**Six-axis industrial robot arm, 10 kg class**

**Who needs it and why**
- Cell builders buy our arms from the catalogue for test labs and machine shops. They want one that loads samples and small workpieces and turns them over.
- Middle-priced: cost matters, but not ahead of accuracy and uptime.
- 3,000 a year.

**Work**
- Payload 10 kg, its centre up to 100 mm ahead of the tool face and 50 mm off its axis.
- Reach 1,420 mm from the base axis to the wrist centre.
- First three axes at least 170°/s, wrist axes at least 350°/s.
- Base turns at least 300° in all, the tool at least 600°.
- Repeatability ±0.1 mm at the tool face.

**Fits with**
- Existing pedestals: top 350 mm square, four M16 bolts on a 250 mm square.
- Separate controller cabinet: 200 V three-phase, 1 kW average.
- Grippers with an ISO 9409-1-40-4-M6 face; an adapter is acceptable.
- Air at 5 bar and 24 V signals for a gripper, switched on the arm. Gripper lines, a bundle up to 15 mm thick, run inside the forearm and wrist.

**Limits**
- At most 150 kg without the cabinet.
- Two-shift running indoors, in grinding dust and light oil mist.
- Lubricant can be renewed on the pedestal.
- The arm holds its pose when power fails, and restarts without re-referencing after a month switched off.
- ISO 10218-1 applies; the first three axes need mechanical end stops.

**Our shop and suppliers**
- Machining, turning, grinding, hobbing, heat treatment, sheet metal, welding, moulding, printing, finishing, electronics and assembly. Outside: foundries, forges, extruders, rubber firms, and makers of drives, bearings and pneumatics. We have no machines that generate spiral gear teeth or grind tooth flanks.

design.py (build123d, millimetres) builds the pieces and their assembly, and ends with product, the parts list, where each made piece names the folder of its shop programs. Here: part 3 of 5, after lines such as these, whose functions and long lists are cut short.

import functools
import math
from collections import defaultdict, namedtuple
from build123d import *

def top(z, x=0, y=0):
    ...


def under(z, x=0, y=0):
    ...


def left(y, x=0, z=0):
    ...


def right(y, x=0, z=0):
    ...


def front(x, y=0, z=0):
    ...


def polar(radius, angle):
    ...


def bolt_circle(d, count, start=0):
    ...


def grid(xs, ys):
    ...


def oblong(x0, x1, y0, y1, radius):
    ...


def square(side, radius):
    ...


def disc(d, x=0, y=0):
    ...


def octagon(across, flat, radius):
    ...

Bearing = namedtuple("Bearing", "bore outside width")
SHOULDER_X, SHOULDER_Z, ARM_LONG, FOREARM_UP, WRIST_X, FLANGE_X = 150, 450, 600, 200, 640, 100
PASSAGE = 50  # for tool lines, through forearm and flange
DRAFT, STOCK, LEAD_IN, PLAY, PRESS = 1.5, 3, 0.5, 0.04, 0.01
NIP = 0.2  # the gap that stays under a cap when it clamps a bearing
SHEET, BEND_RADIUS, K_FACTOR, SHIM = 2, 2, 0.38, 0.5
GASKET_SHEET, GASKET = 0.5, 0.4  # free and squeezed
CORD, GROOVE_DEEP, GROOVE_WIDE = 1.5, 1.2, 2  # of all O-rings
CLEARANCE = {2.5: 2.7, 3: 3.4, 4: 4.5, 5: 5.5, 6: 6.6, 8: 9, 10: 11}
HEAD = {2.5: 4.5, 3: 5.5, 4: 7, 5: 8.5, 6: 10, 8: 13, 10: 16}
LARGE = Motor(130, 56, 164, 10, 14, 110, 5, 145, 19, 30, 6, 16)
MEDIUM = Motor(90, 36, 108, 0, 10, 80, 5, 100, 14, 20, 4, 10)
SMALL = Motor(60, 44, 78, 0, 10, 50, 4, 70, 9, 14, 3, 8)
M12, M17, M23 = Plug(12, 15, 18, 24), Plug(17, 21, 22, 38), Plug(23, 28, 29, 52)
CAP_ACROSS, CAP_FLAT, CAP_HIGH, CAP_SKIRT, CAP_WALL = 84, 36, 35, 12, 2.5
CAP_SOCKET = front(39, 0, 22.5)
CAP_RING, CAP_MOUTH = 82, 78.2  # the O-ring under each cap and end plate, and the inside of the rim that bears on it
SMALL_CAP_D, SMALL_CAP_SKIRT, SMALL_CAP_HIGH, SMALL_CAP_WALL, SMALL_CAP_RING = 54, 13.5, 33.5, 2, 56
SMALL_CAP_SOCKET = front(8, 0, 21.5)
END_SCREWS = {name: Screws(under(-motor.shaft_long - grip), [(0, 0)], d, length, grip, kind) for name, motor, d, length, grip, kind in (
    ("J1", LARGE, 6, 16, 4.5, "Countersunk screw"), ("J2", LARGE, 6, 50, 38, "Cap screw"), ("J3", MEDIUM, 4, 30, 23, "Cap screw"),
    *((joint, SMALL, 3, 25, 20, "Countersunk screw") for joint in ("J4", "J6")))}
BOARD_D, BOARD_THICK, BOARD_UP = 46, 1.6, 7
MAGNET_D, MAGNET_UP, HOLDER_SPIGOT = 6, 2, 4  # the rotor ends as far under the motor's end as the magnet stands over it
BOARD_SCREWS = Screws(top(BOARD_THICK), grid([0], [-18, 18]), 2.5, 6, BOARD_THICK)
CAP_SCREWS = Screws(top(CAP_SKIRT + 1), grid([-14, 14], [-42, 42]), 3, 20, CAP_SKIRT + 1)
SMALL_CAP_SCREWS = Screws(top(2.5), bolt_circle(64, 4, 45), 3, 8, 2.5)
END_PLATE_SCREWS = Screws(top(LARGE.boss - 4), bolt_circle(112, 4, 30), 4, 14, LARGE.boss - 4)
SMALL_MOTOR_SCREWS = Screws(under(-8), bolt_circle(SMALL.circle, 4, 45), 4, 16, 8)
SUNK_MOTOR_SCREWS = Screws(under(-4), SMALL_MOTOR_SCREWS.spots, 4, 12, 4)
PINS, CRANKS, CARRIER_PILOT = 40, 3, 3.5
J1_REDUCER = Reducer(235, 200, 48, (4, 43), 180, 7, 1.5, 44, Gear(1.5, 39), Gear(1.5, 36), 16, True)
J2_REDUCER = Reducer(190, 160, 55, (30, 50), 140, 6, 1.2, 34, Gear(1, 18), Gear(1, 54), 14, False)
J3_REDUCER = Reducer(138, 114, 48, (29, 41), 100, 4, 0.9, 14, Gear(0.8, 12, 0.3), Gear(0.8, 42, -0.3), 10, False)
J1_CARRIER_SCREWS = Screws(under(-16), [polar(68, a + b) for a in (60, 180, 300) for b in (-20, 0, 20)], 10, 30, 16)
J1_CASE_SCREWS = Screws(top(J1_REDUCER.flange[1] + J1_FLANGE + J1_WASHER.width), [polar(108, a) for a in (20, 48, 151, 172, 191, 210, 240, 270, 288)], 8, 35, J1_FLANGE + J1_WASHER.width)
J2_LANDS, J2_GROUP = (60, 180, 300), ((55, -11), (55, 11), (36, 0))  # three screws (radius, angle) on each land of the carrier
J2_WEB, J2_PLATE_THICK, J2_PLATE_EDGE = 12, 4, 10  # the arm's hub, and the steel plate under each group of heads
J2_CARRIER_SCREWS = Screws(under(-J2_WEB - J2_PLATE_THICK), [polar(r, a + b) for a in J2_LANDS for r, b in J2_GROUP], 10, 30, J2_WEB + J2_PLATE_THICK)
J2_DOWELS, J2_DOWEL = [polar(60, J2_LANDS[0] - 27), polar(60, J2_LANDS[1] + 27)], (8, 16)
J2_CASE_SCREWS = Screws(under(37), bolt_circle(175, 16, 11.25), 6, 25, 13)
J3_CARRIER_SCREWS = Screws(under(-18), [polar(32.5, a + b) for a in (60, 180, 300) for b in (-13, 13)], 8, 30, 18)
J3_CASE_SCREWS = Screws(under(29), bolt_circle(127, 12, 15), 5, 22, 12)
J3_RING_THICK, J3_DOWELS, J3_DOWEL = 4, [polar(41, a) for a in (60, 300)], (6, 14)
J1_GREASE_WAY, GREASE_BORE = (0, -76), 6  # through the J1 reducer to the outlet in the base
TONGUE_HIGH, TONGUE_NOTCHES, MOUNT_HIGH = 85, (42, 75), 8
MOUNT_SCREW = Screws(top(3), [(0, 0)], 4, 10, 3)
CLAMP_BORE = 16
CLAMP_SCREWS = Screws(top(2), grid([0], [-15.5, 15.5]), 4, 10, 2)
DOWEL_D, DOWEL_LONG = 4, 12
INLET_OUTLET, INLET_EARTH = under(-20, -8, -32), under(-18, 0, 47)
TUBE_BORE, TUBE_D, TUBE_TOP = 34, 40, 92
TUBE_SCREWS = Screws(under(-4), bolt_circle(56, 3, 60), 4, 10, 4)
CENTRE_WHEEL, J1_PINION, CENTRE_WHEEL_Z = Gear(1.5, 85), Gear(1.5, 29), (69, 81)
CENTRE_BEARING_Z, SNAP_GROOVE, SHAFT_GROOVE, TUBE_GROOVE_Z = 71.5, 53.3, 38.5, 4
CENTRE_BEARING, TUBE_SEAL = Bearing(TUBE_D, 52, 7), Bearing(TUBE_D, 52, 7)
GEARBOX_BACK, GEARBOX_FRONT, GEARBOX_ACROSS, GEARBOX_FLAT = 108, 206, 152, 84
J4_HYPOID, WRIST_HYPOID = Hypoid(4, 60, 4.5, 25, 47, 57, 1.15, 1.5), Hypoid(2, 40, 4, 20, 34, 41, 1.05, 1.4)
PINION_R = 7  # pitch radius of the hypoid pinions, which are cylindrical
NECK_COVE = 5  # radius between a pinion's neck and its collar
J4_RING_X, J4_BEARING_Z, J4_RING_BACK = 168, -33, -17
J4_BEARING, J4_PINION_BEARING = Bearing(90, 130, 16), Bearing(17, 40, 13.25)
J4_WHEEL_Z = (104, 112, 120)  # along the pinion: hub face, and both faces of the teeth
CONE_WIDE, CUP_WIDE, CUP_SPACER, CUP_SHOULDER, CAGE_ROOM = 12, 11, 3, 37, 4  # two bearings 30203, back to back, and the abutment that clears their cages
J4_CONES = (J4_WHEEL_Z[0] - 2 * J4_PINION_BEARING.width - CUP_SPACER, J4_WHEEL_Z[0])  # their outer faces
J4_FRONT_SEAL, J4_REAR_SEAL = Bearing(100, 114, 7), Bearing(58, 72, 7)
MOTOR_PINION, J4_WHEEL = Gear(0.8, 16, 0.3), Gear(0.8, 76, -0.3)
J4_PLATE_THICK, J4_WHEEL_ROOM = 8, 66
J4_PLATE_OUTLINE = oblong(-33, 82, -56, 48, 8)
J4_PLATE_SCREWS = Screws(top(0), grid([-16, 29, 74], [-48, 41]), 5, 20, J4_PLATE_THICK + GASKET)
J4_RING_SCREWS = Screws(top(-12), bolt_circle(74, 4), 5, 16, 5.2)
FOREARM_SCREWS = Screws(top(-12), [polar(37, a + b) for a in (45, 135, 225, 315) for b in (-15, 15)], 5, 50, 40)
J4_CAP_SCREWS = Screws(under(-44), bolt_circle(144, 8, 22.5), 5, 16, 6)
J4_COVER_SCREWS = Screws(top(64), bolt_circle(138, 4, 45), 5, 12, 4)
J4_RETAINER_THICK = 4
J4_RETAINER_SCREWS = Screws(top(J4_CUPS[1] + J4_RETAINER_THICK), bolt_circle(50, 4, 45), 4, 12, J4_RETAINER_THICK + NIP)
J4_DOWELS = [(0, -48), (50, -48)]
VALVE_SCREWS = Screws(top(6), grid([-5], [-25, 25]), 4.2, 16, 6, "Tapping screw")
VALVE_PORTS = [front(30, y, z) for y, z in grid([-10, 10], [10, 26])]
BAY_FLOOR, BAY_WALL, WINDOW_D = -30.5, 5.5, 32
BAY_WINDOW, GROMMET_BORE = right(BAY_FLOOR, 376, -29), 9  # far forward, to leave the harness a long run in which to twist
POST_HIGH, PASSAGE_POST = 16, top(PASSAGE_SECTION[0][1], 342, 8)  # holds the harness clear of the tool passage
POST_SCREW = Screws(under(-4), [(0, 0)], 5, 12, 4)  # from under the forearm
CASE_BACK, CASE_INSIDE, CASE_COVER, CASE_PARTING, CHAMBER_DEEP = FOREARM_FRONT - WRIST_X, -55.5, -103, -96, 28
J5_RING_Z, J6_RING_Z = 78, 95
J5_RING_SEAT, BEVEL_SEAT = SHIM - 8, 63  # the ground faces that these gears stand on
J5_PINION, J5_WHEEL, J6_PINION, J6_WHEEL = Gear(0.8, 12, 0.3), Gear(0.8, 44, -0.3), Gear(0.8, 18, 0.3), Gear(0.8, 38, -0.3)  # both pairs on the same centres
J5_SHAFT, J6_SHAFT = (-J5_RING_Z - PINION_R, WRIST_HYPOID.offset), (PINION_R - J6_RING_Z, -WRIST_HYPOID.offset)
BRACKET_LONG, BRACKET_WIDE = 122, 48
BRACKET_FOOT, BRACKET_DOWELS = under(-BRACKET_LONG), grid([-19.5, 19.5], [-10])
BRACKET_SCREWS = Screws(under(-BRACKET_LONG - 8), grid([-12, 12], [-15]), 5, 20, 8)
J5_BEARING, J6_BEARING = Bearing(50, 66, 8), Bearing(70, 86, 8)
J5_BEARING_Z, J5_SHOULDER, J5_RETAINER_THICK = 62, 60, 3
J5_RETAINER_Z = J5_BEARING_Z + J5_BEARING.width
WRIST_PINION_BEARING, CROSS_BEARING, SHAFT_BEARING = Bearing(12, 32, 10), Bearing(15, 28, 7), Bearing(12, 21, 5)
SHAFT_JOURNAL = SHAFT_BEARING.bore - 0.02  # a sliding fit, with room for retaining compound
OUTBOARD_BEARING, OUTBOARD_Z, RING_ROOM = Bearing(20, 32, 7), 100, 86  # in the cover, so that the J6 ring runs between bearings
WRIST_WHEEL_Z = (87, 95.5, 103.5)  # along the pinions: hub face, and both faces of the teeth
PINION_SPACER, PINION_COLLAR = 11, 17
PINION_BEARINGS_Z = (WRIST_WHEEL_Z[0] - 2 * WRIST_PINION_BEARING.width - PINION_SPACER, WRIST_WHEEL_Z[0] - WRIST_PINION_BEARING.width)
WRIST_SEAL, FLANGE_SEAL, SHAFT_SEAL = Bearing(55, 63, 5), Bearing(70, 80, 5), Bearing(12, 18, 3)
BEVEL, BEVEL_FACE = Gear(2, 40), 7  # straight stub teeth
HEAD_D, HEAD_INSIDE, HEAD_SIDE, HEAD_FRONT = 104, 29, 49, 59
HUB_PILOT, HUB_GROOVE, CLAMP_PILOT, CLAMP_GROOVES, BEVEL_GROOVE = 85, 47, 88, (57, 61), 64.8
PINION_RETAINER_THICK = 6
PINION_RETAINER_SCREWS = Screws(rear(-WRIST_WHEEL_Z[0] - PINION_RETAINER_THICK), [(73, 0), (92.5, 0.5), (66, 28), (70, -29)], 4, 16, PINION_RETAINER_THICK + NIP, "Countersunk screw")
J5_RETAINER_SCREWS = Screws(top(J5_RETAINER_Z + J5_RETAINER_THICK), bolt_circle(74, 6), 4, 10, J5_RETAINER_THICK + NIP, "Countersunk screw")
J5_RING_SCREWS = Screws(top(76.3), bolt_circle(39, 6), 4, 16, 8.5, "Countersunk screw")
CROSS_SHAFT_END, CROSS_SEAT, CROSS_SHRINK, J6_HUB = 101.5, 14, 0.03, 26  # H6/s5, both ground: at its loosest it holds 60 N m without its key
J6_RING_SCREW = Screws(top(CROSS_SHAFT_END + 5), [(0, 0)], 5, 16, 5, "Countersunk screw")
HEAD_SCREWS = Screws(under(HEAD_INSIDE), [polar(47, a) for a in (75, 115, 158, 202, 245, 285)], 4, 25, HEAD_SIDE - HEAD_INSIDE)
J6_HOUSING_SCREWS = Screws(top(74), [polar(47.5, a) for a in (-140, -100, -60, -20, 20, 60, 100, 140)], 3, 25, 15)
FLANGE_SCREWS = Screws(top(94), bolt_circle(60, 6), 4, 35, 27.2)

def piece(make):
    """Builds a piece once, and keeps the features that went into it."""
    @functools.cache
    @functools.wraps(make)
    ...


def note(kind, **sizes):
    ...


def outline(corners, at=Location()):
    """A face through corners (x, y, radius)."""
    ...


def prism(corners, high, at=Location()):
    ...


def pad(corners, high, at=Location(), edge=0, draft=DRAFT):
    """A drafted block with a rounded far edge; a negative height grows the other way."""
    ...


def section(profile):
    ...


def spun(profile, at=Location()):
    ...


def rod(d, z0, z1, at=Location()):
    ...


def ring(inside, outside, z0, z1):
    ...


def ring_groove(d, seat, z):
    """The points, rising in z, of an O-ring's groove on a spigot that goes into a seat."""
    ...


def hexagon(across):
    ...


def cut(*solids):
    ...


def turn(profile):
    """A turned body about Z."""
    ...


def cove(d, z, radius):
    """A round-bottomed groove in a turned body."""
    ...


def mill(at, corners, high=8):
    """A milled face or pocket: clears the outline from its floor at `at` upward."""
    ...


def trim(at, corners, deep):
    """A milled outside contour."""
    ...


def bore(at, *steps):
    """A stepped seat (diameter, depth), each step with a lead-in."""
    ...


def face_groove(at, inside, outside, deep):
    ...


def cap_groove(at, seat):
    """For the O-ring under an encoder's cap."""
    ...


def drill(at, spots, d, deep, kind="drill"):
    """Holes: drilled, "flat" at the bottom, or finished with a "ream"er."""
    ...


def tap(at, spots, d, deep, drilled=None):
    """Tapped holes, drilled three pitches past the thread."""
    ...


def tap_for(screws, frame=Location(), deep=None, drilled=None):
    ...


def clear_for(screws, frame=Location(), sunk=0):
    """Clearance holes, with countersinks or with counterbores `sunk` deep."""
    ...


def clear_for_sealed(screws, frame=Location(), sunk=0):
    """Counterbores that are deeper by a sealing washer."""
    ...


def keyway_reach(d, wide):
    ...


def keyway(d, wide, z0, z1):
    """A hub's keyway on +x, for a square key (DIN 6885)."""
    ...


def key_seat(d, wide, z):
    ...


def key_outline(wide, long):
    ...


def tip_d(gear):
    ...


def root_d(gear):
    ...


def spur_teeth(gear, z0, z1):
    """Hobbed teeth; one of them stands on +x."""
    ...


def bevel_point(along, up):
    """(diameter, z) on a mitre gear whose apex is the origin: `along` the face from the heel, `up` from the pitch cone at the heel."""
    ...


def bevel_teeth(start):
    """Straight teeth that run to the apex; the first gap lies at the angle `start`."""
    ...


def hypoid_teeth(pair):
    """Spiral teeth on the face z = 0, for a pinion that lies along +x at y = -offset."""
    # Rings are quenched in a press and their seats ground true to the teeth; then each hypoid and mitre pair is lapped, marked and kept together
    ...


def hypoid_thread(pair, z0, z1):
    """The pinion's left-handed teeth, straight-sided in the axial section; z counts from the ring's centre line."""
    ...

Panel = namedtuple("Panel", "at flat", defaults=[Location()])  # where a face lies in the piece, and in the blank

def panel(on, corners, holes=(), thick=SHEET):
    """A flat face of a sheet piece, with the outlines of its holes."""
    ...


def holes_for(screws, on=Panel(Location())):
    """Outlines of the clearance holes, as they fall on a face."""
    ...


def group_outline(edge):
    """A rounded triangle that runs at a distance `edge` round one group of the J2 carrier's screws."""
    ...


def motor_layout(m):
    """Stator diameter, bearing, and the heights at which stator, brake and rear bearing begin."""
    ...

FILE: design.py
@piece
def make_rotor(m):
    inside, bearing, z0, z1, _ = motor_layout(m)
    end, core = m.length + m.boss - MAGNET_UP, round(0.56 * inside) - 2
    with BuildPart() as rotor:
        revolve(section([(0, -m.shaft_long), (m.shaft - PLAY, -m.shaft_long, LEAD_IN), (m.shaft - PLAY, -3), (bearing.bore, -3), (bearing.bore, z0 + 5),
                         (core, z0 + 5), (core, z1 - 8), (bearing.bore, z1 - 8), (bearing.bore, end), (0, end)]), Axis.Z)
        mill(motor_key(m), key_outline(m.key, m.key_long))
        tap(under(-m.shaft_long), [(0, 0)], m.key, 2.3 * m.key)
        drill(top(end), [(0, 0)], HOLDER_SPIGOT, 7, "flat")
    return rotor.part


def motor_key(m):
    return key_seat(m.shaft, m.key, -m.spigot_high - 1.2 - m.key_long / 2)


@piece
def make_motor_bearing(m):
    bearing = motor_layout(m)[1]
    with BuildPart() as unit:
        revolve(section(ring(bearing.bore + PLAY, bearing.outside, 0, bearing.width)), Axis.Z)
    return unit.part


@piece
def make_brake(m):
    """Coil body and plate, which springs close on the disc between them."""
    inside, bearing, _, z0, z1 = motor_layout(m)
    hole = bearing.bore + 6
    with BuildPart() as brake:
        revolve(section([(hole, z0), (inside - 4, z0), (inside - 4, z1), (hole, z1), (hole, z0 + 5), (inside - 12, z0 + 5), (inside - 12, z0 + 2), (hole, z0 + 2)]), Axis.Z)
    return brake.part


@piece
def make_brake_disc(m):
    inside, bearing, _, z0, _ = motor_layout(m)
    with BuildPart() as lining:
        revolve(section(ring(bearing.bore, inside - 14, z0 + 2.15, z0 + 4.85)), Axis.Z)
    return lining.part


@piece
def make_encoder_magnet():
    """Magnetised across its diameter."""
    with BuildPart() as magnet:
        extrude(outline(disc(MAGNET_D)), 2.5)
    return magnet.part


@piece
def make_magnet_holder():
    """Centres the magnet, and keeps it off the steel shaft, which would short its field. It is bonded in, to spare the motor's bearings."""
    spigot, seat, rim = HOLDER_SPIGOT - PLAY, MAGNET_D + 0.1, MAGNET_UP + 2
    with BuildPart() as holder:
        turn([(0, -8), (spigot, -8, 0.3), (spigot, -MAGNET_UP), (9, -MAGNET_UP), (9, rim, 0.3), (seat, rim), (seat, MAGNET_UP), (0, MAGNET_UP)])
    return holder.part


@piece
def make_encoder_board():
    with BuildPart() as board:
        with BuildSketch():
            Circle(BOARD_D / 2)
            with Locations(*BOARD_SCREWS.spots):
                Circle(CLEARANCE[BOARD_SCREWS.d] / 2, mode=Mode.SUBTRACT)
        extrude(amount=BOARD_THICK)
    return board.part


def cored_hole(high):
    return pad(disc(CLEARANCE[CAP_SCREWS.d] + 0.3), high, draft=0.7)


def cap_body(wall):
    """The outside of the encoder cap, or with a wall its room, whose mouth is round so that the rim covers the O-ring inside the screws."""
    skirt = pad(disc(CAP_MOUTH) if wall else octagon(CAP_ACROSS, CAP_FLAT, 5), CAP_SKIRT - wall, edge=wall / 2, draft=1)
    return skirt + pad(octagon(CAP_ACROSS - 5.8 - 2 * wall, CAP_FLAT - 3 - 0.8 * wall, 12 if wall else 5), CAP_HIGH - wall, edge=wall / 2 if wall else 2.5, draft=0.6)


@functools.cache
def cap_skin():
    with BuildPart() as skin:
        add(cap_body(0))
        with Locations(*CAP_SCREWS.spots):
            add(spun([(0, 0), (8.6, 0), (8, CAP_SCREWS.grip), (0, CAP_SCREWS.grip)]))
        for (x, y), aside in grid(CAP_SCREWS.spots, (-4.3, 4.3)):  # a rib on each side of each screw
            add(pad(oblong(x + aside - 1, x + aside + 1, *sorted((0.8 * y, 1.05 * y)), 0.5), CAP_HIGH - 3, draft=0.55))
    return skin.part


@piece
def make_encoder_cap():
    with BuildPart() as cap:
        add(cap_skin())
        cut(cap_body(CAP_WALL))
        with Locations(*CAP_SCREWS.spots):
            cut(cored_hole(CAP_SCREWS.grip))
        drill(CAP_SOCKET, [(0, 0)], 12.2, 4)
    return cap.part


def small_cap_body(wall):
    """The outside of a small motor's cap, or with a wall its room: a skirt over the board, and a dome with the socket in its side."""
    face, half, flat = SMALL_CAP_SOCKET.position.X + 0.1 - wall, 24 - wall, 10 - 0.4 * wall
    dome = [(x, y, 4 - wall) for x, y in ((face, -half), (face, half), (-flat, half), (-half, flat), (-half, -flat), (-flat, -half))]
    return pad(disc(SMALL_CAP_D - 2 * wall), SMALL_CAP_SKIRT - wall, edge=SMALL_CAP_WALL / 2, draft=1) + pad(dome, SMALL_CAP_HIGH - wall, edge=1.5 * SMALL_CAP_WALL - wall, draft=0.6)


@piece
def make_small_encoder_cap():
    with BuildPart() as cap:
        add([small_cap_body(0), pad(octagon(SMALL.side, SMALL.flat, 3), SMALL_CAP_SCREWS.grip, draft=1)])
        flange = cap.faces().filter_by(Plane.XY).sort_by(Axis.Z)[1]
        fillet(flange.inner_wires()[0].edges(), SMALL_CAP_WALL / 2)
        cut(small_cap_body(SMALL_CAP_WALL))
        drill(SMALL_CAP_SOCKET, [(0, 0)], 12.2, 3, "flat")
        with Locations(*SMALL_CAP_SCREWS.spots):
            cut(rod(CLEARANCE[3], 0, SMALL_CAP_SCREWS.grip))
    return cap.part


@piece
def make_motor_end_plate():
    """A round wall under the cap's rim bears on the motor's O-ring, and has a second one in its top; the cap's screws squeeze both."""
    high, wall, outside = LARGE.boss, CAP_WALL, CAP_MOUTH + 2 * CAP_WALL
    with BuildPart() as plate:
        add(pad(octagon(LARGE.side, LARGE.flat, 4), high, edge=2))
        posts = [spun([(0, -1), (d - 0.4, -1), (d, high), (0, high)], Pos(*spot)) for d, screws in ((13, END_PLATE_SCREWS), (8, CAP_SCREWS)) for spot in screws.spots]
        cut(pad(octagon(LARGE.side - 2 * wall, LARGE.flat - 2, 2), high - wall, edge=wall / 2).cut(*posts), pad(disc(58), high))
        revolve(section([(CAP_MOUTH, 0), (outside, 0), (outside + 0.3, high - wall - 1), (outside + 3, high - wall + 0.3),
                         (CAP_MOUTH - 3, high - wall + 0.3), (CAP_MOUTH - 0.3, high - wall - 1)]), Axis.Z)
        cap_groove(top(high), CAP_RING)
        with Locations(*END_PLATE_SCREWS.spots):
            cut(spun([(0, 0), (4.5, 0), (4.5, END_PLATE_SCREWS.grip), (7.8, END_PLATE_SCREWS.grip), (8, high), (0, high)]))
        with Locations(*CAP_SCREWS.spots):
            cut(cored_hole(high))
    return plate.part


# ======== Cycloidal reducers, bought ========
def carrier_d(r):
    return r.pin_circle - 4


def crank_spots(r):
    return bolt_circle((r.sun.teeth + r.planet.teeth) * r.sun.module, CRANKS)


def post_spots(r):
    return bolt_circle(0.58 * r.pin_circle, CRANKS, 180 / CRANKS)


def main_bearing(r):
    return Bearing(r.pin_circle - 16, r.pin_circle + 4, 8)


def disc_thick(r):
    return (r.length - 29.6) / 2


def planet_z(r):
    return (r.length + 1, r.length + 9) if r.hollow else (2, 9.5)


def reduction(r):
    """Turns of the input for one of the carrier, with the case held."""
    return 1 + PINS * r.planet.teeth / r.sun.teeth


@piece
def make_reducer_case(r):
    (f0, f1), seat = r.flange, main_bearing(r).outside
    neck = [(r.body, 4, LEAD_IN), (r.body, f0)] * (f0 > 4)
    with BuildPart() as case:
        revolve(section([(seat, 4), *neck, (r.outside, f0, 1), (r.outside, f1, LEAD_IN), (r.body - PLAY, f1), (r.body - PLAY, r.length, LEAD_IN), (seat - 12, r.length),
                         (seat - 12, r.length - 2.5), (seat - 3, r.length - 2.5), (seat - 3, r.length - 3), (seat, r.length - 3), (seat, r.length - 11), (r.pin_circle, r.length - 11), (r.pin_circle, 18), (seat, 18)]), Axis.Z)
        with PolarLocations(r.pin_circle / 2, PINS):
            add(rod(r.pin, 18.5, r.length - 11.5))
        cut(spun(ring(r.body - 2.4, r.body + 1, f1 + 1, f1 + 3)))  # O-ring groove
        if r is J1_REDUCER:
            tap_for(J1_CASE_SCREWS)
        else:
            clear_for(*((J2_CASE_SCREWS, Location(), 7) if r is J2_REDUCER else (J3_CASE_SCREWS,)))
    return case.part


@piece
def make_reducer_carrier(r):
    seat, d, back = main_bearing(r).bore, carrier_d(r) - PLAY, r.length - 11
    groove = [] if r.hollow else ring_groove(d, carrier_d(r), 2)
    with BuildPart() as carrier:
        revolve(section([(r.bore, 0), (d, 0, LEAD_IN), *groove, (d, 9.5), (seat + 6, 9.5), (seat + 6, 10), (seat, 10), (seat, 18), (r.bore, 18)]), Axis.Z)
        revolve(section([(r.bore, back), (seat, back), (seat, back + 8), (seat + 6, back + 8), (seat + 6, back + 10), (r.bore, back + 10)]), Axis.Z)
        with Locations(*post_spots(r)):
            add(rod(1.7 * r.crank, 17, back + 1))
        with Locations(*crank_spots(r)):
            cut(rod(r.crank + 0.1, 6, r.length))
            if not r.hollow:
                cut(rod(tip_d(r.planet) + 1.5, 0, 10))
        tap_for({J1_REDUCER: J1_CARRIER_SCREWS, J2_REDUCER: J2_CARRIER_SCREWS, J3_REDUCER: J3_CARRIER_SCREWS}[r], drilled=16.6)
        if r.hollow:
            tap_for(TUBE_SCREWS)
            cut(rod(GREASE_BORE, 0, r.length, Pos(*J1_GREASE_WAY)))
        else:
            spots, (pin, long) = (J2_DOWELS, J2_DOWEL) if r is J2_REDUCER else (J3_DOWELS, J3_DOWEL)
            drill(under(0), [(x, -y) for x, y in spots], pin + 2 * PRESS, long / 2 + 1, "flat")
    return carrier.part


@piece
def make_reducer_crank(r):
    z0, z1 = planet_z(r)
    with BuildPart() as crank:
        add(rod(tip_d(r.planet), z0, z1))
        spur_teeth(r.planet, z0, z1)
        add(rod(r.crank, 6.2, max(z1 - 1, r.length - 2)))
        for side, z in ((1, 18.05), (-1, 19.05 + disc_thick(r))):
            add(rod(1.45 * r.crank, z, z + disc_thick(r) - 0.5, Pos(side * r.eccentric)))  # with its needle cage
    return crank.part


@piece
def make_reducer_disc(r):
    lobes, count = [], 8 * (PINS - 1)
    for k in range(count):
        a = 360 * k / count
        pin = Vector(polar(r.pin_circle / 2, a))
        throw = Vector(polar(r.eccentric, PINS * a + 90))
        lobes.append(pin - throw - (pin - throw * PINS).normalized() * (r.pin / 2 + 0.1))
    with BuildPart() as wheel:
        extrude(Face(Wire([Edge.make_spline(lobes, periodic=True)])), disc_thick(r), dir=(0, 0, 1))
        cut(rod(r.bore + 2 * r.eccentric + 1, 0, 20))
        for d, spots in ((1.45 * r.crank + 0.1, crank_spots(r)), (1.7 * r.crank + 2 * r.eccentric + 1, post_spots(r))):
            with Locations(*spots):
                cut(rod(d, 0, 20))
        if r.hollow:
            cut(*[rod(GREASE_BORE + 2 * r.eccentric, 0, 20, Rot(Z=a) * Pos(*J1_GREASE_WAY)) for a in (0, 180)])
    return wheel.part


# ======== J1 to J3: made parts of the drives ========
def motor_hub(motor, outside, end_play=0):
    """A turned body whose blind bore is keyed on a motor's shaft; the slotting tool runs out into a groove at its floor."""
    mouth, floor = -motor.spigot_high - 1, -motor.shaft_long
    relief, run_out = round(2 * math.hypot(keyway_reach(motor.shaft, motor.key), motor.key / 2) + 0.4, 1), floor + motor.key / 2
    well = [(motor.shaft, floor - end_play), (motor.shaft, floor)] * (end_play > 0)
    turn([(0, floor - end_play), *well, (relief, floor), (relief, run_out), (motor.shaft, run_out), (motor.shaft, mouth, LEAD_IN), (outside[0][0], mouth, LEAD_IN), *outside])
    keyway(motor.shaft, motor.key, run_out - 0.5, mouth + 1)


def input_gear(motor, gear, hub, screw, teeth):
    """A gear whose hub is keyed on a motor's shaft, and drawn onto its end by a screw."""
    floor = -motor.shaft_long
    tip, neck = floor - screw.grip, root_d(gear) - 0.2
    if hub < neck:
        outside = [(hub, teeth[1]), (tip_d(gear), teeth[1]), (tip_d(gear), teeth[0]), (hub, teeth[0]), (hub, tip, LEAD_IN)]
    else:
        outside = [(hub, floor - 3), (neck, floor - 3), (neck, teeth[1]), (tip_d(gear), teeth[1]), (tip_d(gear), tip, 0.3)]
    motor_hub(motor, [*outside, (0, tip)])
    clear_for(screw)
    spur_teeth(gear, *teeth)


@piece
def make_j1_input_gear():
    with BuildPart() as gear:
        input_gear(LARGE, J1_PINION, 30, END_SCREWS["J1"], (-23, -11))
    return gear.part


@piece
def make_j2_input_gear():
    with BuildPart() as gear:
        input_gear(LARGE, J2_REDUCER.sun, 30, END_SCREWS["J2"], (-68, -59))
    return gear.part


@piece
def make_j3_input_gear():
    with BuildPart() as gear:
        input_gear(MEDIUM, J3_REDUCER.sun, 23, END_SCREWS["J3"], (-43, -34))
    return gear.part

@piece
def make_j2_clamp_plate():
    """Spreads the pull of three screws, 47 kN each, over the aluminium at 170 MPa."""
    with BuildPart() as plate:
        panel(Panel(top(0)), group_outline(J2_PLATE_EDGE), [disc(CLEARANCE[J2_CARRIER_SCREWS.d], *polar(*screw)) for screw in J2_GROUP], J2_PLATE_THICK)
    return plate.part


@piece
def make_j3_clamp_ring():
    """Spreads the pull of the carrier's screws over the aluminium."""
    with BuildPart() as clamp:
        panel(Panel(top(0)), disc(MEDIUM.spigot - 0.6), [disc(48)] + holes_for(J3_CARRIER_SCREWS), J3_RING_THICK)
    return clamp.part


@piece
def make_centre_gear():
    (z0, z1), (z2, z3), sun, seat = planet_z(J1_REDUCER), CENTRE_WHEEL_Z, J1_REDUCER.sun, CENTRE_BEARING.outside - PRESS
    neck, floor, clip = root_d(sun) - 0.25, CENTRE_BEARING_Z, CENTRE_BEARING_Z + CENTRE_BEARING.width
    with BuildPart() as gear:
        turn([(49, z0, LEAD_IN), (tip_d(sun), z0, 0.3), (tip_d(sun), z1), (neck, z1), (neck, z2), (tip_d(CENTRE_WHEEL), z2), (tip_d(CENTRE_WHEEL), z3, 0.3),
              (seat, z3, 0.3), (seat, clip + 1.6), (SNAP_GROOVE, clip + 1.6), (SNAP_GROOVE, clip), (seat, clip), (seat, floor), (49, floor)])
        spur_teeth(sun, z0, z1)
        spur_teeth(CENTRE_WHEEL, z2, z3)
    return gear.part


@piece
def make_cable_tube():
    """The bearing's inner ring stands still, and slides onto a g6 journal between the shoulder and a snap ring."""
    seat, clip, pilot, journal = CENTRE_BEARING_Z, CENTRE_BEARING_Z + CENTRE_BEARING.width, J1_REDUCER.bore - PLAY, TUBE_D - PLAY / 2
    with BuildPart() as tube:
        turn([(TUBE_BORE, -4, 1.5), (66, -4, LEAD_IN), (66, 0), (pilot, 0), *ring_groove(pilot, J1_REDUCER.bore, TUBE_GROOVE_Z), (pilot, 8), (43, 9), (43, seat), (journal, seat),
              (journal, clip), (SHAFT_GROOVE, clip), (SHAFT_GROOVE, clip + 1.6), (journal, clip + 1.6), (journal, TUBE_TOP, 0.8), (TUBE_BORE, TUBE_TOP, 1.2)])  # groove for a snap ring SW 40
        clear_for(TUBE_SCREWS)
    return tube.part


# ======== J4 to J6: made parts of the drives ========
SET_SCREW = left((SMALL.shaft - PLAY) / 2 + 4, 0, -8.8)


def motor_pinion(gear, reach):
    """A pinion `reach` further out than usual, keyed on a small motor's shaft."""
    neck, z0, z1 = root_d(gear) - 0.2, -34 - reach, -25 - reach
    shoulder, end_play = (-17, 0.3) if reach else (-16, 0)
    journal = [(SHAFT_JOURNAL, z) for z in (shoulder, z1 + 9)] * (reach > 0)
    motor_hub(SMALL, [(16, shoulder), *journal, (neck, z1 + 9), (neck, z1), (tip_d(gear), z1), (tip_d(gear), z0, 0.3), (0, z0)], end_play)
    spur_teeth(gear, z0, z1)


@piece
def make_motor_pinion():
    with BuildPart() as pinion:
        motor_pinion(MOTOR_PINION, 0)
        clear_for(END_SCREWS["J4"])
    return pinion.part


@piece
def make_j6_motor_pinion():
    with BuildPart() as pinion:
        motor_pinion(J6_PINION, 0)
        clear_for(END_SCREWS["J6"])
    return pinion.part


@piece
def make_j5_drive_shaft():
    with BuildPart() as shaft:
        motor_pinion(J5_PINION, BRACKET_LONG)
        tap(SET_SCREW, [(0, 0)], 4, 6, 7.5)  # the set screw only holds it endwise
    return shaft.part


def spur_wheel(gear, hole, hub, key, heights):
    z0, z1, z2 = heights
    turn([(hole, z0, 0.3), (hub, z0, 0.3), (hub, z1), (tip_d(gear), z1), (tip_d(gear), z2, 0.3), (hole, z2, 0.3)])
    keyway(hole, key, z0, z2)
    spur_teeth(gear, z1, z2)


@piece
def make_j4_wheel():
    with BuildPart() as wheel:
        spur_wheel(J4_WHEEL, 10, 23, 3, J4_WHEEL_Z)
    return wheel.part


@piece
def make_j5_wheel():
    with BuildPart() as wheel:
        spur_wheel(J5_WHEEL, 10, PINION_COLLAR, 3, WRIST_WHEEL_Z)
    return wheel.part


@piece
def make_j6_wheel():
    with BuildPart() as wheel:
        spur_wheel(J6_WHEEL, 10, PINION_COLLAR, 3, WRIST_WHEEL_Z)
    return wheel.part


def wheel_key(heights):
    return key_seat(10, 3, (heights[0] + heights[2]) / 2)


def hypoid_pinion(pair, teeth, collar, journal, heights):
    """Teeth, coved neck, collar (diameter, bearing face), journal, keyed seat and thread, along +z."""
    neck, hub, nut = 2 * (PINION_R - pair.dedendum) - 0.2, heights[0] - 0.5, heights[2]
    tip, z0, (d, z1) = 2 * (PINION_R + pair.addendum), teeth[1] + NECK_COVE, collar
    turn([(0, teeth[0]), (tip, teeth[0]), (tip, teeth[1]), (neck, teeth[1]), (neck, z0), (d, z0), (d, z1), (journal + PRESS, z1), (journal + PRESS, hub, 0.3),
          (10 - PLAY, hub), (10 - PLAY, nut - 2, 0.3), (6.2, nut - 2), (6.2, nut + 0.5), (8, nut + 0.5), (8, nut + 10.5, 0.8), (0, nut + 10.5)])
    cove(neck, z0, NECK_COVE)
    note("thread", d=8, z0=nut + 0.5, z1=nut + 10.5)
    cut(rod(tip + 1, *teeth))
    hypoid_thread(pair, *teeth)
    mill(wheel_key(heights), key_outline(3, 10), 3)


@piece
def make_j4_hypoid_pinion():
    with BuildPart() as pinion:
        hypoid_pinion(J4_HYPOID, (35, 54), (22, J4_CONES[0]), J4_PINION_BEARING.bore, J4_WHEEL_Z)
    return pinion.part


@piece
def make_wrist_hypoid_pinion():
    with BuildPart() as pinion:
        hypoid_pinion(WRIST_HYPOID, (23, 38), (PINION_COLLAR, PINION_BEARINGS_Z[0]), WRIST_PINION_BEARING.bore, WRIST_WHEEL_Z)
    return pinion.part


def crown(pair, recess):
    """The toothed rim of a hypoid ring, from outside to inside."""
    return [(2 * pair.outer, pair.addendum), (2 * pair.inner, pair.addendum), (2 * pair.inner, recess)]


@piece
def make_j4_ring_gear():
    with BuildPart() as gear:
        turn([(60, J4_RING_BACK, LEAD_IN), (J4_BEARING.bore, J4_RING_BACK), (J4_BEARING.bore, J4_RING_BACK + SHIM), (102, J4_RING_BACK + SHIM, LEAD_IN), (102, -9),
              (2 * J4_HYPOID.outer, -9, 1), *crown(J4_HYPOID, -2), (86, -2), (86, -12), (60, -12, LEAD_IN)])
        clear_for(J4_RING_SCREWS)
        drill(top(-12), FOREARM_SCREWS.spots, CLEARANCE[5], 5.5)
        hypoid_teeth(J4_HYPOID)
    return gear.part


@piece
def make_j5_ring_gear():
    pilot = J5_BEARING.bore - PLAY
    with BuildPart() as gear:
        turn([(27, -10, 0.3), (pilot, -10, LEAD_IN), (pilot, J5_RING_SEAT), (61, J5_RING_SEAT), (61, -4.4), (2 * WRIST_HYPOID.outer, -4.4, 0.3), *crown(WRIST_HYPOID, -1.7), (27, -1.7, 0.3)])
        clear_for(J5_RING_SCREWS, top(-J5_RING_Z))
        hypoid_teeth(WRIST_HYPOID)
    return gear.part


@piece
def make_j6_ring_gear():
    """Its hub is pressed warm onto the cross shaft and has no play; the key only takes a crash. A stub on its back runs in the cover's bearing."""
    tips, hub, journal = WRIST_HYPOID.addendum, J6_RING_Z - 67.8 - SHIM, OUTBOARD_BEARING.bore + PRESS
    shoulder, back = J6_RING_Z - OUTBOARD_Z, J6_RING_Z - OUTBOARD_Z + 0.5
    stub, washer = shoulder - OUTBOARD_BEARING.width, J6_RING_Z - CROSS_SHAFT_END - 0.5
    with BuildPart() as gear:
        turn([(CROSS_SEAT, washer, 0.3), (16.4, washer), (16.4, stub), (journal, stub, 0.3), (journal, shoulder), (23, shoulder), (23, back), (2 * WRIST_HYPOID.outer, back, LEAD_IN),
              (2 * WRIST_HYPOID.outer, tips), (J6_HUB, tips), (J6_HUB, hub - 1), (19, hub - 1), (19, hub), (CROSS_SEAT, hub, 0.3)])
        face_groove(top(tips), 50, 2 * WRIST_HYPOID.inner, tips + 1.5)
        drill(top(tips), bolt_circle(38, 2, 90), 8, tips - back + 0.3)  # for a puller
        keyway(CROSS_SEAT, CROSS_KEY_SIZE[0], stub, hub)
        hypoid_teeth(WRIST_HYPOID)
    return gear.part


@piece
def make_j4_spindle():
    seat, track, tube = J4_BEARING.bore + 2 * PRESS, J4_FRONT_SEAL.bore, J4_REAR_SEAL.bore
    with BuildPart() as spindle:
        turn([(PASSAGE, -55, 1), (60 - PLAY, -55, LEAD_IN), (60 - PLAY, -52), (track, -52, 1), (track, J4_BEARING_Z), (seat, J4_BEARING_Z), (seat, J4_RING_BACK - 0.2, LEAD_IN),
              (60 - PLAY, J4_RING_BACK - 0.2), (60 - PLAY, -12, LEAD_IN), (tube, -12), (tube, 70, 1), (PASSAGE, 70, 1.5)])
        drill(under(-52), J4_RING_SCREWS.spots, CLEARANCE[5], 21)
        tap(under(-31), J4_RING_SCREWS.spots, J4_RING_SCREWS.d, 15.5)
        drill(under(-52), FOREARM_SCREWS.spots, CLEARANCE[5], 35.5)
    return spindle.part


GEARBOX_END = octagon(GEARBOX_ACROSS - 2, GEARBOX_FLAT - 2, 8)


@piece
def make_j4_bearing_cap():
    spigot, seal = J4_BEARING.outside - 0.2, J4_FRONT_SEAL.outside
    with BuildPart() as cap:
        turn([(seal, -50, LEAD_IN), (156, -50), (172, -46), (172, -38 - NIP), (spigot, -38 - NIP), *ring_groove(spigot, J4_BEARING.outside, -36), (spigot, J4_BEARING_Z, LEAD_IN),
              (116, J4_BEARING_Z), (116, -38), (104, -38), (104, -43), (seal, -43)])
        trim(under(-50), GEARBOX_END, 12)
        clear_for(J4_CAP_SCREWS, sunk=6)
    return cap.part


@piece
def make_j4_rear_cover():
    spigot, seal = 100 - PLAY, J4_REAR_SEAL.outside
    with BuildPart() as cover:
        turn([(62, 52, LEAD_IN), (spigot, 52, 1), *ring_groove(spigot, 100, 56), (spigot, 60), (172, 60), (172, 67), (160, 69), (seal, 69, LEAD_IN), (seal, 62), (62, 62)])
        trim(top(69), GEARBOX_END, 9)
        clear_for(J4_COVER_SCREWS, sunk=5)
    return cover.part


@piece
def make_j4_pinion_retainer():
    with BuildPart() as plate:
        panel(Panel(top(0)), disc(62), [disc(CUP_SHOULDER)] + holes_for(J4_RETAINER_SCREWS), J4_RETAINER_THICK)
    return plate.part


@piece
def make_j4_motor_plate():
    with BuildPart() as plate:
        panel(Panel(top(-J4_PLATE_THICK)), J4_PLATE_OUTLINE, [disc(SMALL.spigot - 3)], J4_PLATE_THICK)
        bore(top(0), (SMALL.spigot, J4_PLATE_THICK + 0.5))
        clear_for(J4_PLATE_SCREWS)
        drill(top(0), J4_DOWELS, DOWEL_D + 0.05, J4_PLATE_THICK + 0.5, "ream")
        clear_for_sealed(SUNK_MOTOR_SCREWS, sunk=J4_PLATE_THICK - SUNK_MOTOR_SCREWS.grip)
    return plate.part


@piece
def make_j4_gasket():
    with BuildPart() as gasket:
        panel(Panel(top(0)), J4_PLATE_OUTLINE, [[(-14, -14, 8), (20, -35, 20), (72, -35, 34), (72, 34, 34), (20, 34, 20), (-14, 14, 8)]] + holes_for(J4_PLATE_SCREWS) + [disc(4.5, *xy) for xy in J4_DOWELS], GASKET_SHEET)
    return gasket.part


@piece
def make_j5_motor_bracket():
    """A flange for the rear motor, on a beam that passes over the front one."""
    half, end = SMALL.side / 2, -BRACKET_LONG
    with BuildPart() as bracket:
        extrude(outline(square(SMALL.side, 0)), end)
        for side in (1, -1):
            mill(Rot(Z=90 - 90 * side) * front(BRACKET_WIDE / 2), oblong(-55, 55, end - 25, -8, 10), half - BRACKET_WIDE / 2)
        mill(right(-5), oblong(-55, 55, end - 25, -8, 10), half)
        mill(Rot(Z=180) * right(-20.5), oblong(-55, 55, end - 25, -8, 10), 9.5)
        mill(right(7.5), oblong(-7.5, 7.5, end - 20, -8, 6), 13)
        bore(top(0), (SMALL.spigot, SMALL.spigot_high + 0.5), (20, 18))
        drill(top(0), SMALL_MOTOR_SCREWS.spots, CLEARANCE[4], 8.3)
        tap_for(BRACKET_SCREWS)
        drill(BRACKET_FOOT, BRACKET_DOWELS, DOWEL_D + 0.02, DOWEL_LONG / 2 + 1, "ream")
    return bracket.part


@piece
def make_pinion_spacer():
    with BuildPart() as spacer:
        turn([(d, z, 0.3) for d, z in ring(WRIST_PINION_BEARING.bore + 0.2, PINION_COLLAR, 0, PINION_SPACER)])
    return spacer.part


@piece
def make_pinion_outer_spacer():
    """As long as the inner one, so that the pair of bearings has the preload that is ground into it."""
    with BuildPart() as spacer:
        turn([(d, z, 0.3) for d, z in ring(27, WRIST_PINION_BEARING.outside - 0.2, 0, PINION_SPACER)])
    return spacer.part


@piece
def make_wrist_pinion_retainer():
    rim = [(62, -31, 3), (75, -37.8, 8), (95, -37.8, 10), (104.8, -27, 10), (104.8, -13, 6), (99, -6, 3), (99, 6, 3), (103.5, 13, 6), (103.5, 27, 10), (93, 38.5, 8), (72, 38.5, 8), (59, 30.7, 3)]
    thick = PINION_RETAINER_THICK
    with BuildPart() as plate:
        panel(Panel(top(0)), rim, [disc(24, -y, z) for y, z in (J5_SHAFT, J6_SHAFT)], thick)
        clear_for(PINION_RETAINER_SCREWS._replace(seat=top(thick)))
    return plate.part


@piece
def make_j5_hub():
    seat, track, inner = J5_BEARING.bore + PRESS, WRIST_SEAL.bore, CROSS_BEARING.outside - PRESS
    pilot, back = HUB_PILOT - PLAY, -CASE_INSIDE - 1
    with BuildPart() as hub:
        turn([(inner, 47, LEAD_IN), (78, 47), (78, 45), (pilot, 45, LEAD_IN), *ring_groove(pilot, HUB_PILOT, HUB_GROOVE), (pilot, HEAD_SIDE),
              (HEAD_D, HEAD_SIDE, 0.3), (HEAD_D, back, LEAD_IN), (track, back), (track, J5_BEARING_Z, LEAD_IN), (seat, J5_BEARING_Z),
              (seat, 67.8, LEAD_IN), (inner, 67.8, LEAD_IN), (inner, 60.8), (25, 60.8), (25, 56), (inner, 56)])
        tap_for(J5_RING_SCREWS)
        tap_for(HEAD_SCREWS, deep=7.5)
    return hub.part


@piece
def make_j5_bearing_retainer():
    """Clamps the outer ring against its shoulder, and stays off the casting."""
    with BuildPart() as plate:
        panel(Panel(top(J5_RETAINER_Z)), disc(85), [disc(62)], J5_RETAINER_THICK)
        clear_for(J5_RETAINER_SCREWS)
    return plate.part


CROSS_KEY_SIZE = (5, 20)
CROSS_KEY = Rot(Z=180) * key_seat(CROSS_SEAT, CROSS_KEY_SIZE[0], 88)


def bevel_rim():
    """The toothed cone of a mitre gear, from toe to heel."""
    tip = 0.8 * BEVEL.module
    return [bevel_point(BEVEL_FACE, tip), bevel_point(0, tip), bevel_point(0, -3.5)]


@piece
def make_cross_shaft():
    """Its end is eased, to lead the ring gear onto the key and to leave the stub's bearing seat unstretched."""
    rim, journal, seat, lead = bevel_rim(), CROSS_BEARING.bore + PRESS, CROSS_SEAT + CROSS_SHRINK, CROSS_SEAT - 0.4
    with BuildPart() as shaft:
        turn([(0, rim[0][1]), *rim, (rim[-1][0], 46.5, 0.3), (19, 46.5), (19, 49 - SHIM), (journal, 49 - SHIM), (journal, 66.8),
              (seat, 67.5), (seat, CROSS_SHAFT_END - 3), (lead, CROSS_SHAFT_END, 0.3), (0, CROSS_SHAFT_END)])
        mill(CROSS_KEY, key_outline(*CROSS_KEY_SIZE), 4)
        tap_for(J6_RING_SCREW)
        bevel_teeth(0)
    return shaft.part


@piece
def make_cross_shaft_spacer():
    """Between the inner rings, so that the end screw's pull passes the balls by."""
    with BuildPart() as spacer:
        turn([(15.2, 0, 0.3), (19, 0, 0.3), (19, 4.8, 0.3), (15.2, 4.8, 0.3)])
    return spacer.part


@piece
def make_end_washer():
    with BuildPart() as washer:
        turn([(5.8, -4.5), (16, -4.5, 0.3), (16, 0, 0.3), (11.2, 0), (5.8, -2.7)])
    return washer.part


@piece
def make_j6_bevel_gear():
    rim, pilot, track = bevel_rim(), J6_BEARING.bore - PLAY, WRIST_SEAL.bore
    with BuildPart() as gear:
        turn([(PASSAGE, 26, 0.8), (track, 26, 0.8), (track, rim[0][1]), *rim, (rim[-1][0], BEVEL_SEAT), (pilot, BEVEL_SEAT),
              *ring_groove(pilot, J6_BEARING.bore, BEVEL_GROOVE), (pilot, 66.8, LEAD_IN), (PASSAGE, 66.8, LEAD_IN)])
        tap_for(FLANGE_SCREWS)
        bevel_teeth(180 / BEVEL.teeth)
    return gear.part


@piece
def make_j6_clamp_ring():
    d = CLAMP_PILOT - PLAY
    with BuildPart() as clamp:
        turn([(80, 55, 0.3), (d, 55, LEAD_IN), *(p for z in CLAMP_GROOVES for p in ring_groove(d, CLAMP_PILOT, z)), (d, 63, LEAD_IN), (80, 63, 0.3)])
    return clamp.part


@piece
def make_j6_bearing_housing():
    """Clamps the outer ring on the clamp ring, and stays off the head."""
    seat, seal, face = J6_BEARING.outside - PRESS, FLANGE_SEAL.outside, HEAD_FRONT + NIP
    with BuildPart() as housing:
        turn([(CLAMP_PILOT, face, LEAD_IN), (102, face, LEAD_IN), (102, 74, LEAD_IN), (87, 74), (87, 93, 1), (seal, 93, LEAD_IN), (seal, 88), (77, 88), (77, 75),
              (81, 75), (81, 71), (seat, 71), (seat, 63.2, 0.3), (CLAMP_PILOT, 63.2)])
        clear_for(J6_HOUSING_SCREWS)
    return housing.part


@piece
def make_tool_flange():
    d = J6_BEARING.bore + PRESS
    with BuildPart() as flange:
        turn([(PASSAGE, 67, LEAD_IN), (d, 67, LEAD_IN), (d, 71), (75, 71), (75, 74), (d, 74), (d, FLANGE_X, LEAD_IN), (PASSAGE, FLANGE_X, LEAD_IN)])
        clear_for(FLANGE_SCREWS, sunk=6)
        tap(top(FLANGE_X), bolt_circle(60, 6, 30), 4, 8)  # tool face: pilot 50 H7, six M4 on a circle of 60, dowel 4 H7
        drill(top(FLANGE_X), [polar(30, 17.5)], 4, 6, "ream")
    return flange.part


# ======== Standard parts ========
@piece
def make_screw(kind, d, length):
    tip, key = min(0.12 * d, 0.6), {2.5: 2, 3: 2.5, 4: 3, 5: 4, 6: 5, 8: 6, 10: 8}.get(d, 3)
    shank = [(0, -length), (d, -length, tip)]
    head = {"Cap screw": lambda: [(d, 0), (HEAD[d], 0), (HEAD[d], d, 0.1 * d), (0, d)],
            "Countersunk screw": lambda: [(d, -0.62 * d), (2.24 * d, 0), (0, 0)],
            "Tapping screw": lambda: [(d, 0), (1.9 * d, 0), (1.9 * d, 0.8 * d, 0.3 * d), (0, 0.8 * d)],
            "Set screw": lambda: [(d, 0), (0, 0)]}[kind]()
    with BuildPart() as screw:
        revolve(section(shank + head), Axis.Z)
        extrude(outline(hexagon(key if kind == "Cap screw" else 0.55 * d), top(head[-1][1])), -0.5 * d, mode=Mode.SUBTRACT)
    return screw.part


@piece
def make_nut(d, across, high, collar=0):
    with BuildPart() as nut:
        extrude(outline(hexagon(across)), high)
        if collar:
            revolve(section([(0, high), (across - 0.8, high), (across - 2.6, high + collar), (0, high + collar)]), Axis.Z)
        cut(rod(d, 0, high + collar))
    return nut.part


@piece
def make_key(wide, long):
    with BuildPart() as key:
        extrude(outline(key_outline(wide, long)), wide)
    return key.part


def race(b):
    """Pitch diameter of a large bearing, and half the width of its V-shaped races."""
    return (b.bore + b.outside) / 2, 0.34 * b.width


@piece
def make_inner_ring(b, rolling=""):
    """With "balls" or crossed "rollers" where the bearing is large."""
    pitch, v = race(b)
    with BuildPart() as inner:
        if not rolling:
            shoulder = b.bore + 0.32 * (b.outside - b.bore)
            revolve(section([(b.bore, 0, 0.3), (shoulder, 0), (shoulder, b.width), (b.bore, b.width, 0.3)]), Axis.Z)
        else:
            middle, size = b.width / 2, 1.36 * v
            revolve(section([(b.bore, 0, 0.3), (pitch - 1, 0), (pitch - 1, middle - v + 0.5), (pitch - 2 * v, middle), (pitch - 1, middle + v - 0.5), (pitch - 1, b.width), (b.bore, b.width, 0.3)]), Axis.Z)
            with Locations(Pos(Z=middle)):
                if rolling == "balls":
                    with PolarLocations(pitch / 2 - 0.14 * v, 24, 7.5):
                        Sphere(size / 2)
                for side in (1, -1) * (rolling == "rollers"):
                    with PolarLocations(pitch / 2 - 0.14 * v, 12, 7.5 * side):
                        Cylinder(size / 2, 0.9 * size, rotation=(0, 45 * side, 0))
    return inner.part


@piece
def make_outer_ring(b, rolling=""):
    pitch, v = race(b)
    middle, plain = b.width / 2, b.bore + 0.32 * (b.outside - b.bore) + 0.1
    track = [(pitch + 1, b.width), (pitch + 1, middle + v - 0.6), (pitch + 2 * v - 0.2, middle), (pitch + 1, middle - v + 0.6), (pitch + 1, 0)]
    with BuildPart() as outer:
        revolve(section([(b.outside, 0, 0.3), (b.outside, b.width, 0.3), *(track if rolling else [(plain, b.width), (plain, 0)])]), Axis.Z)
    return outer.part


def cup_track(z):
    """The diameter of a tapered bearing's outer race, at a height over its cone's back face."""
    return 37 - 0.46 * z


@piece
def make_cone(b):
    """With its rollers and cage as one body."""
    with BuildPart() as cone:
        revolve(section([(b.bore, 0, 0.3), (29, 0), (29, 2.5), (cup_track(2.5) - 0.1, 2.5), (cup_track(11) - 0.1, 11), (24, 11), (24, CONE_WIDE), (b.bore, CONE_WIDE, 0.3)]), Axis.Z)
    return cone.part


@piece
def make_cup(b):
    face = b.width - CUP_WIDE
    with BuildPart() as cup:
        revolve(section([(cup_track(face), face), (b.outside, face, 0.3), (b.outside, b.width, 0.3), (cup_track(b.width), b.width)]), Axis.Z)
    return cup.part


@piece
def make_washer(inside, outside, thick):
    with BuildPart() as washer:
        revolve(section(ring(inside, outside, 0, thick)), Axis.Z)
    return washer.part


@piece
def make_lip_seal(s):
    with BuildPart() as seal:
        revolve(section([(s.bore + 1, s.width), (s.outside + 0.15, s.width), (s.outside + 0.15, 0, 0.3), (s.outside - 2, 0), (s.outside - 2, s.width - 1.2),
                         (s.bore + 3, s.width - 1.2), (s.bore + 3, 1), (s.bore - PLAY, 1), (s.bore - PLAY, 2)]), Axis.Z)
    return seal.part


@piece
def make_o_ring(seat):
    with BuildPart() as o_ring:
        Torus((seat - GROOVE_DEEP) / 2, CORD / 2)
    return o_ring.part


@piece
def make_sight_glass():
    with BuildPart() as glass:
        revolve(section([(0, -8), (16, -8, 0.6), (16, 0), (23, 0), (23, 4, 1), (15, 4), (14, 2.5), (0, 2.5)]), Axis.Z)
        note("thread", d=16, z0=-8, z1=0)
    return glass.part


@piece
def make_bulkhead_fitting(d, high, flange):
    """A socket or push-in union with a fine thread, and a hexagon or an oblong flange of that length."""
    with BuildPart() as fitting:
        extrude(outline(oblong(-flange / 2, flange / 2, -d / 2 - 1.5, d / 2 + 1.5, 2) if flange else hexagon(d + 3)), 3)
        revolve(section([(0, -11), (d, -11, 0.5), (d, high, 0.5), (0, high)]), Axis.Z)
        cut(rod(d - 6, -11, high))
        note("thread", d=d, z0=-11, z1=0, pitch=1)
        if d == M12.thread:  # for the plug's coupling nut
            note("thread", d=d, z0=3, z1=high, pitch=1)
    return fitting.part


@piece
def make_angled_plug(size):
    """A coupling nut on z, an elbow and a barrel along x."""
    thread, d, high, long = size
    with BuildPart() as plug:
        revolve(section([(thread, 7), (thread, 0), (d, 0, 0.5), (d, 0.5 * high, 0.5), (0.84 * d, 0.5 * high), (0.84 * d, high + 0.45 * d, 0.2 * d), (0, high + 0.45 * d), (0, 7)]), Axis.Z)
        add(spun([(0, 0), (0.74 * d, 0), (0.74 * d, 0.45 * long), (0.92 * d, 0.45 * long, 0.5), (0.92 * d, 0.75 * long, 0.5), (0.7 * d, 0.75 * long), (0.55 * d, long), (0, long)], front(0, 0, high)))
        note("thread", d=thread, z0=0, z1=7, pitch=1, male=False)
    return plug.part


@piece
def make_straight_plug(size):
    """A coupling nut, a barrel and a cable gland on z."""
    thread, d, high, _ = size
    with BuildPart() as plug:
        revolve(section([(thread, 7), (thread, 0), (d, 0, 0.5), (d, 12, 0.5), (d - 2, 12), (d - 2, 14), (d, 14, 0.5), (d, high - 8, 0.5), (0.7 * d, high - 8), (0.55 * d, high), (0, high), (0, 7)]), Axis.Z)
        note("thread", d=thread, z0=0, z1=7, pitch=1, male=False)
    return plug.part


@piece
def make_dowel(d, long):
    with BuildPart() as dowel:
        revolve(section([(0, 0), (d + PRESS, 0, 0.3), (d + PRESS, long, 0.3), (0, long)]), Axis.Z)
    return dowel.part


@piece
def make_diamond_pin(d, long):
    """Its round shank (m6) is pressed in; beyond a neck, its head (g6) bears on two lands, at +Y and -Y, and is relieved along X."""
    land, waist = d / 6, 0.4 * d
    rise = math.sqrt((d / 2) ** 2 - land ** 2) * waist / (waist - land)
    with BuildPart() as pin:
        revolve(section([(0, 0), (d + PRESS, 0, 0.3), (d + PRESS, long / 2), (d - 1, long / 2), (d - 1, long / 2 + 1), (d - PRESS, long / 2 + 1), (d - PRESS, long, 0.3), (0, long)]), Axis.Z)
        cut(rod(2 * d, long / 2, long) - prism([(waist, 0, 0), (0, rise, 0), (-waist, 0, 0), (0, -rise, 0)], long))
    return pin.part


@piece
def make_snap_ring(groove, sense):
    """Of even section, without lugs; sense is 1 on a shaft and -1 in a bore."""
    with BuildPart() as clip:
        revolve(section(ring(*sorted((groove, groove + 4.6 * sense)), 0, 1.5)), Axis.Z, 340)
    return clip.part


@piece
def make_tie_mount():
    """A saddle for a bundle that runs along x."""
    with BuildPart() as mount:
        extrude(outline(oblong(-11, 11, -7, 7, 2)), MOUNT_HIGH)
        cut(prism(oblong(-2.8, 2.8, -8, 8, 0), 2, top(4)))
        clear_for(MOUNT_SCREW, sunk=MOUNT_HIGH - MOUNT_SCREW.grip)
    return mount.part


@piece
def make_tie_post():
    """A tall saddle for a bundle that runs along x, with a threaded insert in its foot."""
    with BuildPart() as post:
        extrude(outline(oblong(-8, 8, -6, 6, 2)), POST_HIGH)
        cut(prism(oblong(-2.8, 2.8, -7, 7, 0), 2, top(POST_HIGH - 4)))
        tap_for(POST_SCREW, drilled=10)
    return post.part


@piece
def make_cable_clamp():
    """A saddle with its split rubber lining, for a bundle that runs along x."""
    r = CLAMP_BORE / 2
    with BuildPart() as clamp:
        extrude(outline(oblong(-6, 6, -19.5, 19.5, 3)), CLAMP_SCREWS.grip)
        extrude(outline([(-r - 3, 0, 0), (r + 3, 0, 0), (r + 3, 2 * r + 5, r + 3), (-r - 3, 2 * r + 5, r + 3)], front(0)), 6, both=True)
        cut(rod(CLAMP_BORE, -7, 7, front(0, 0, r + 2)))
        clear_for(CLAMP_SCREWS)
    return clamp.part


@piece
def make_membrane_grommet():
    """Slit from bore to rim: it is wrapped round the harness once the plugs have passed the bare window, which then squeezes the slit shut."""
    d, back, sleeve = WINDOW_D, -BAY_WALL, GROMMET_BORE + 5
    with BuildPart() as grommet:
        revolve(section([(GROMMET_BORE, 1.5), (sleeve, 1.5), (sleeve, -1), (d - 4, -1), (d - 4, 1.5), (d + 5, 1.5, 0.8), (d + 5, -0.1), (d + 0.6, -0.1), (d + 0.6, back + 0.1), (d + 2, back + 0.1),
                         (d - 1, back - 2), (d - 4, back - 2), (d - 4, back + 1), (sleeve, back + 1), (sleeve, back - 2), (GROMMET_BORE, back - 2)]), Axis.Z)
        extrude(outline(oblong(0, d, -0.05, 0.05, 0)), 10, both=True, mode=Mode.SUBTRACT)
    return grommet.part


@piece
def make_blanking_plug():
    with BuildPart() as plug:
        revolve(section([(0, -11), (4 + 2 * PRESS, -11, 0.5), (4 + 2 * PRESS, 0), (7, 0), (7, 8, 1), (0, 8)]), Axis.Z)
    return plug.part


@piece
def make_grommet():
    with BuildPart() as grommet:
        revolve(section([(4.4, -6), (7.6, -6), (9.2, -3.8), (9.2, -3.3), (8, -3.3), (8, -0.1), (12, -0.1), (12, 1.8, 0.8), (4.4, 1.8)]), Axis.Z)
    return grommet.part


@piece
def make_valve():
    """Supply, exhaust and two outlets for a gripper in front; the coils behind."""
    with BuildPart() as valve:
        extrude(outline(oblong(-18, 18, -19, 19, 2)), 36)
        extrude(outline(oblong(-11, 1, -30, 30, 3)), VALVE_SCREWS.grip)
        extrude(outline(oblong(-48, -18, -14, 14, 2), top(4)), 30)
        for port in VALVE_PORTS:
            add(spun(ring(4, 10, -13, 0), port))
        drill(VALVE_SCREWS.seat, VALVE_SCREWS.spots, 4.6, VALVE_SCREWS.grip)
    return valve.part


@piece
def make_inlet_insert():
    with BuildPart() as insert:
        extrude(outline(oblong(-17, 17, -55, 55, 3), top(-12)), 33)
        add(rod(18, -9, 0, INLET_OUTLET))
        with GridLocations(5, 5.5, 6, 18):  # contact pins
            add(prism(square(1.6, 0), 6, top(21)))
        with GridLocations(1, 106, 1, 2):  # earth blades, which make first and break last
            add(prism(oblong(-5, 5, -0.75, 0.75, 0), 8, top(21)))
        add(prism(square(10, 1), -7, INLET_EARTH))  # their terminal
    return insert.part
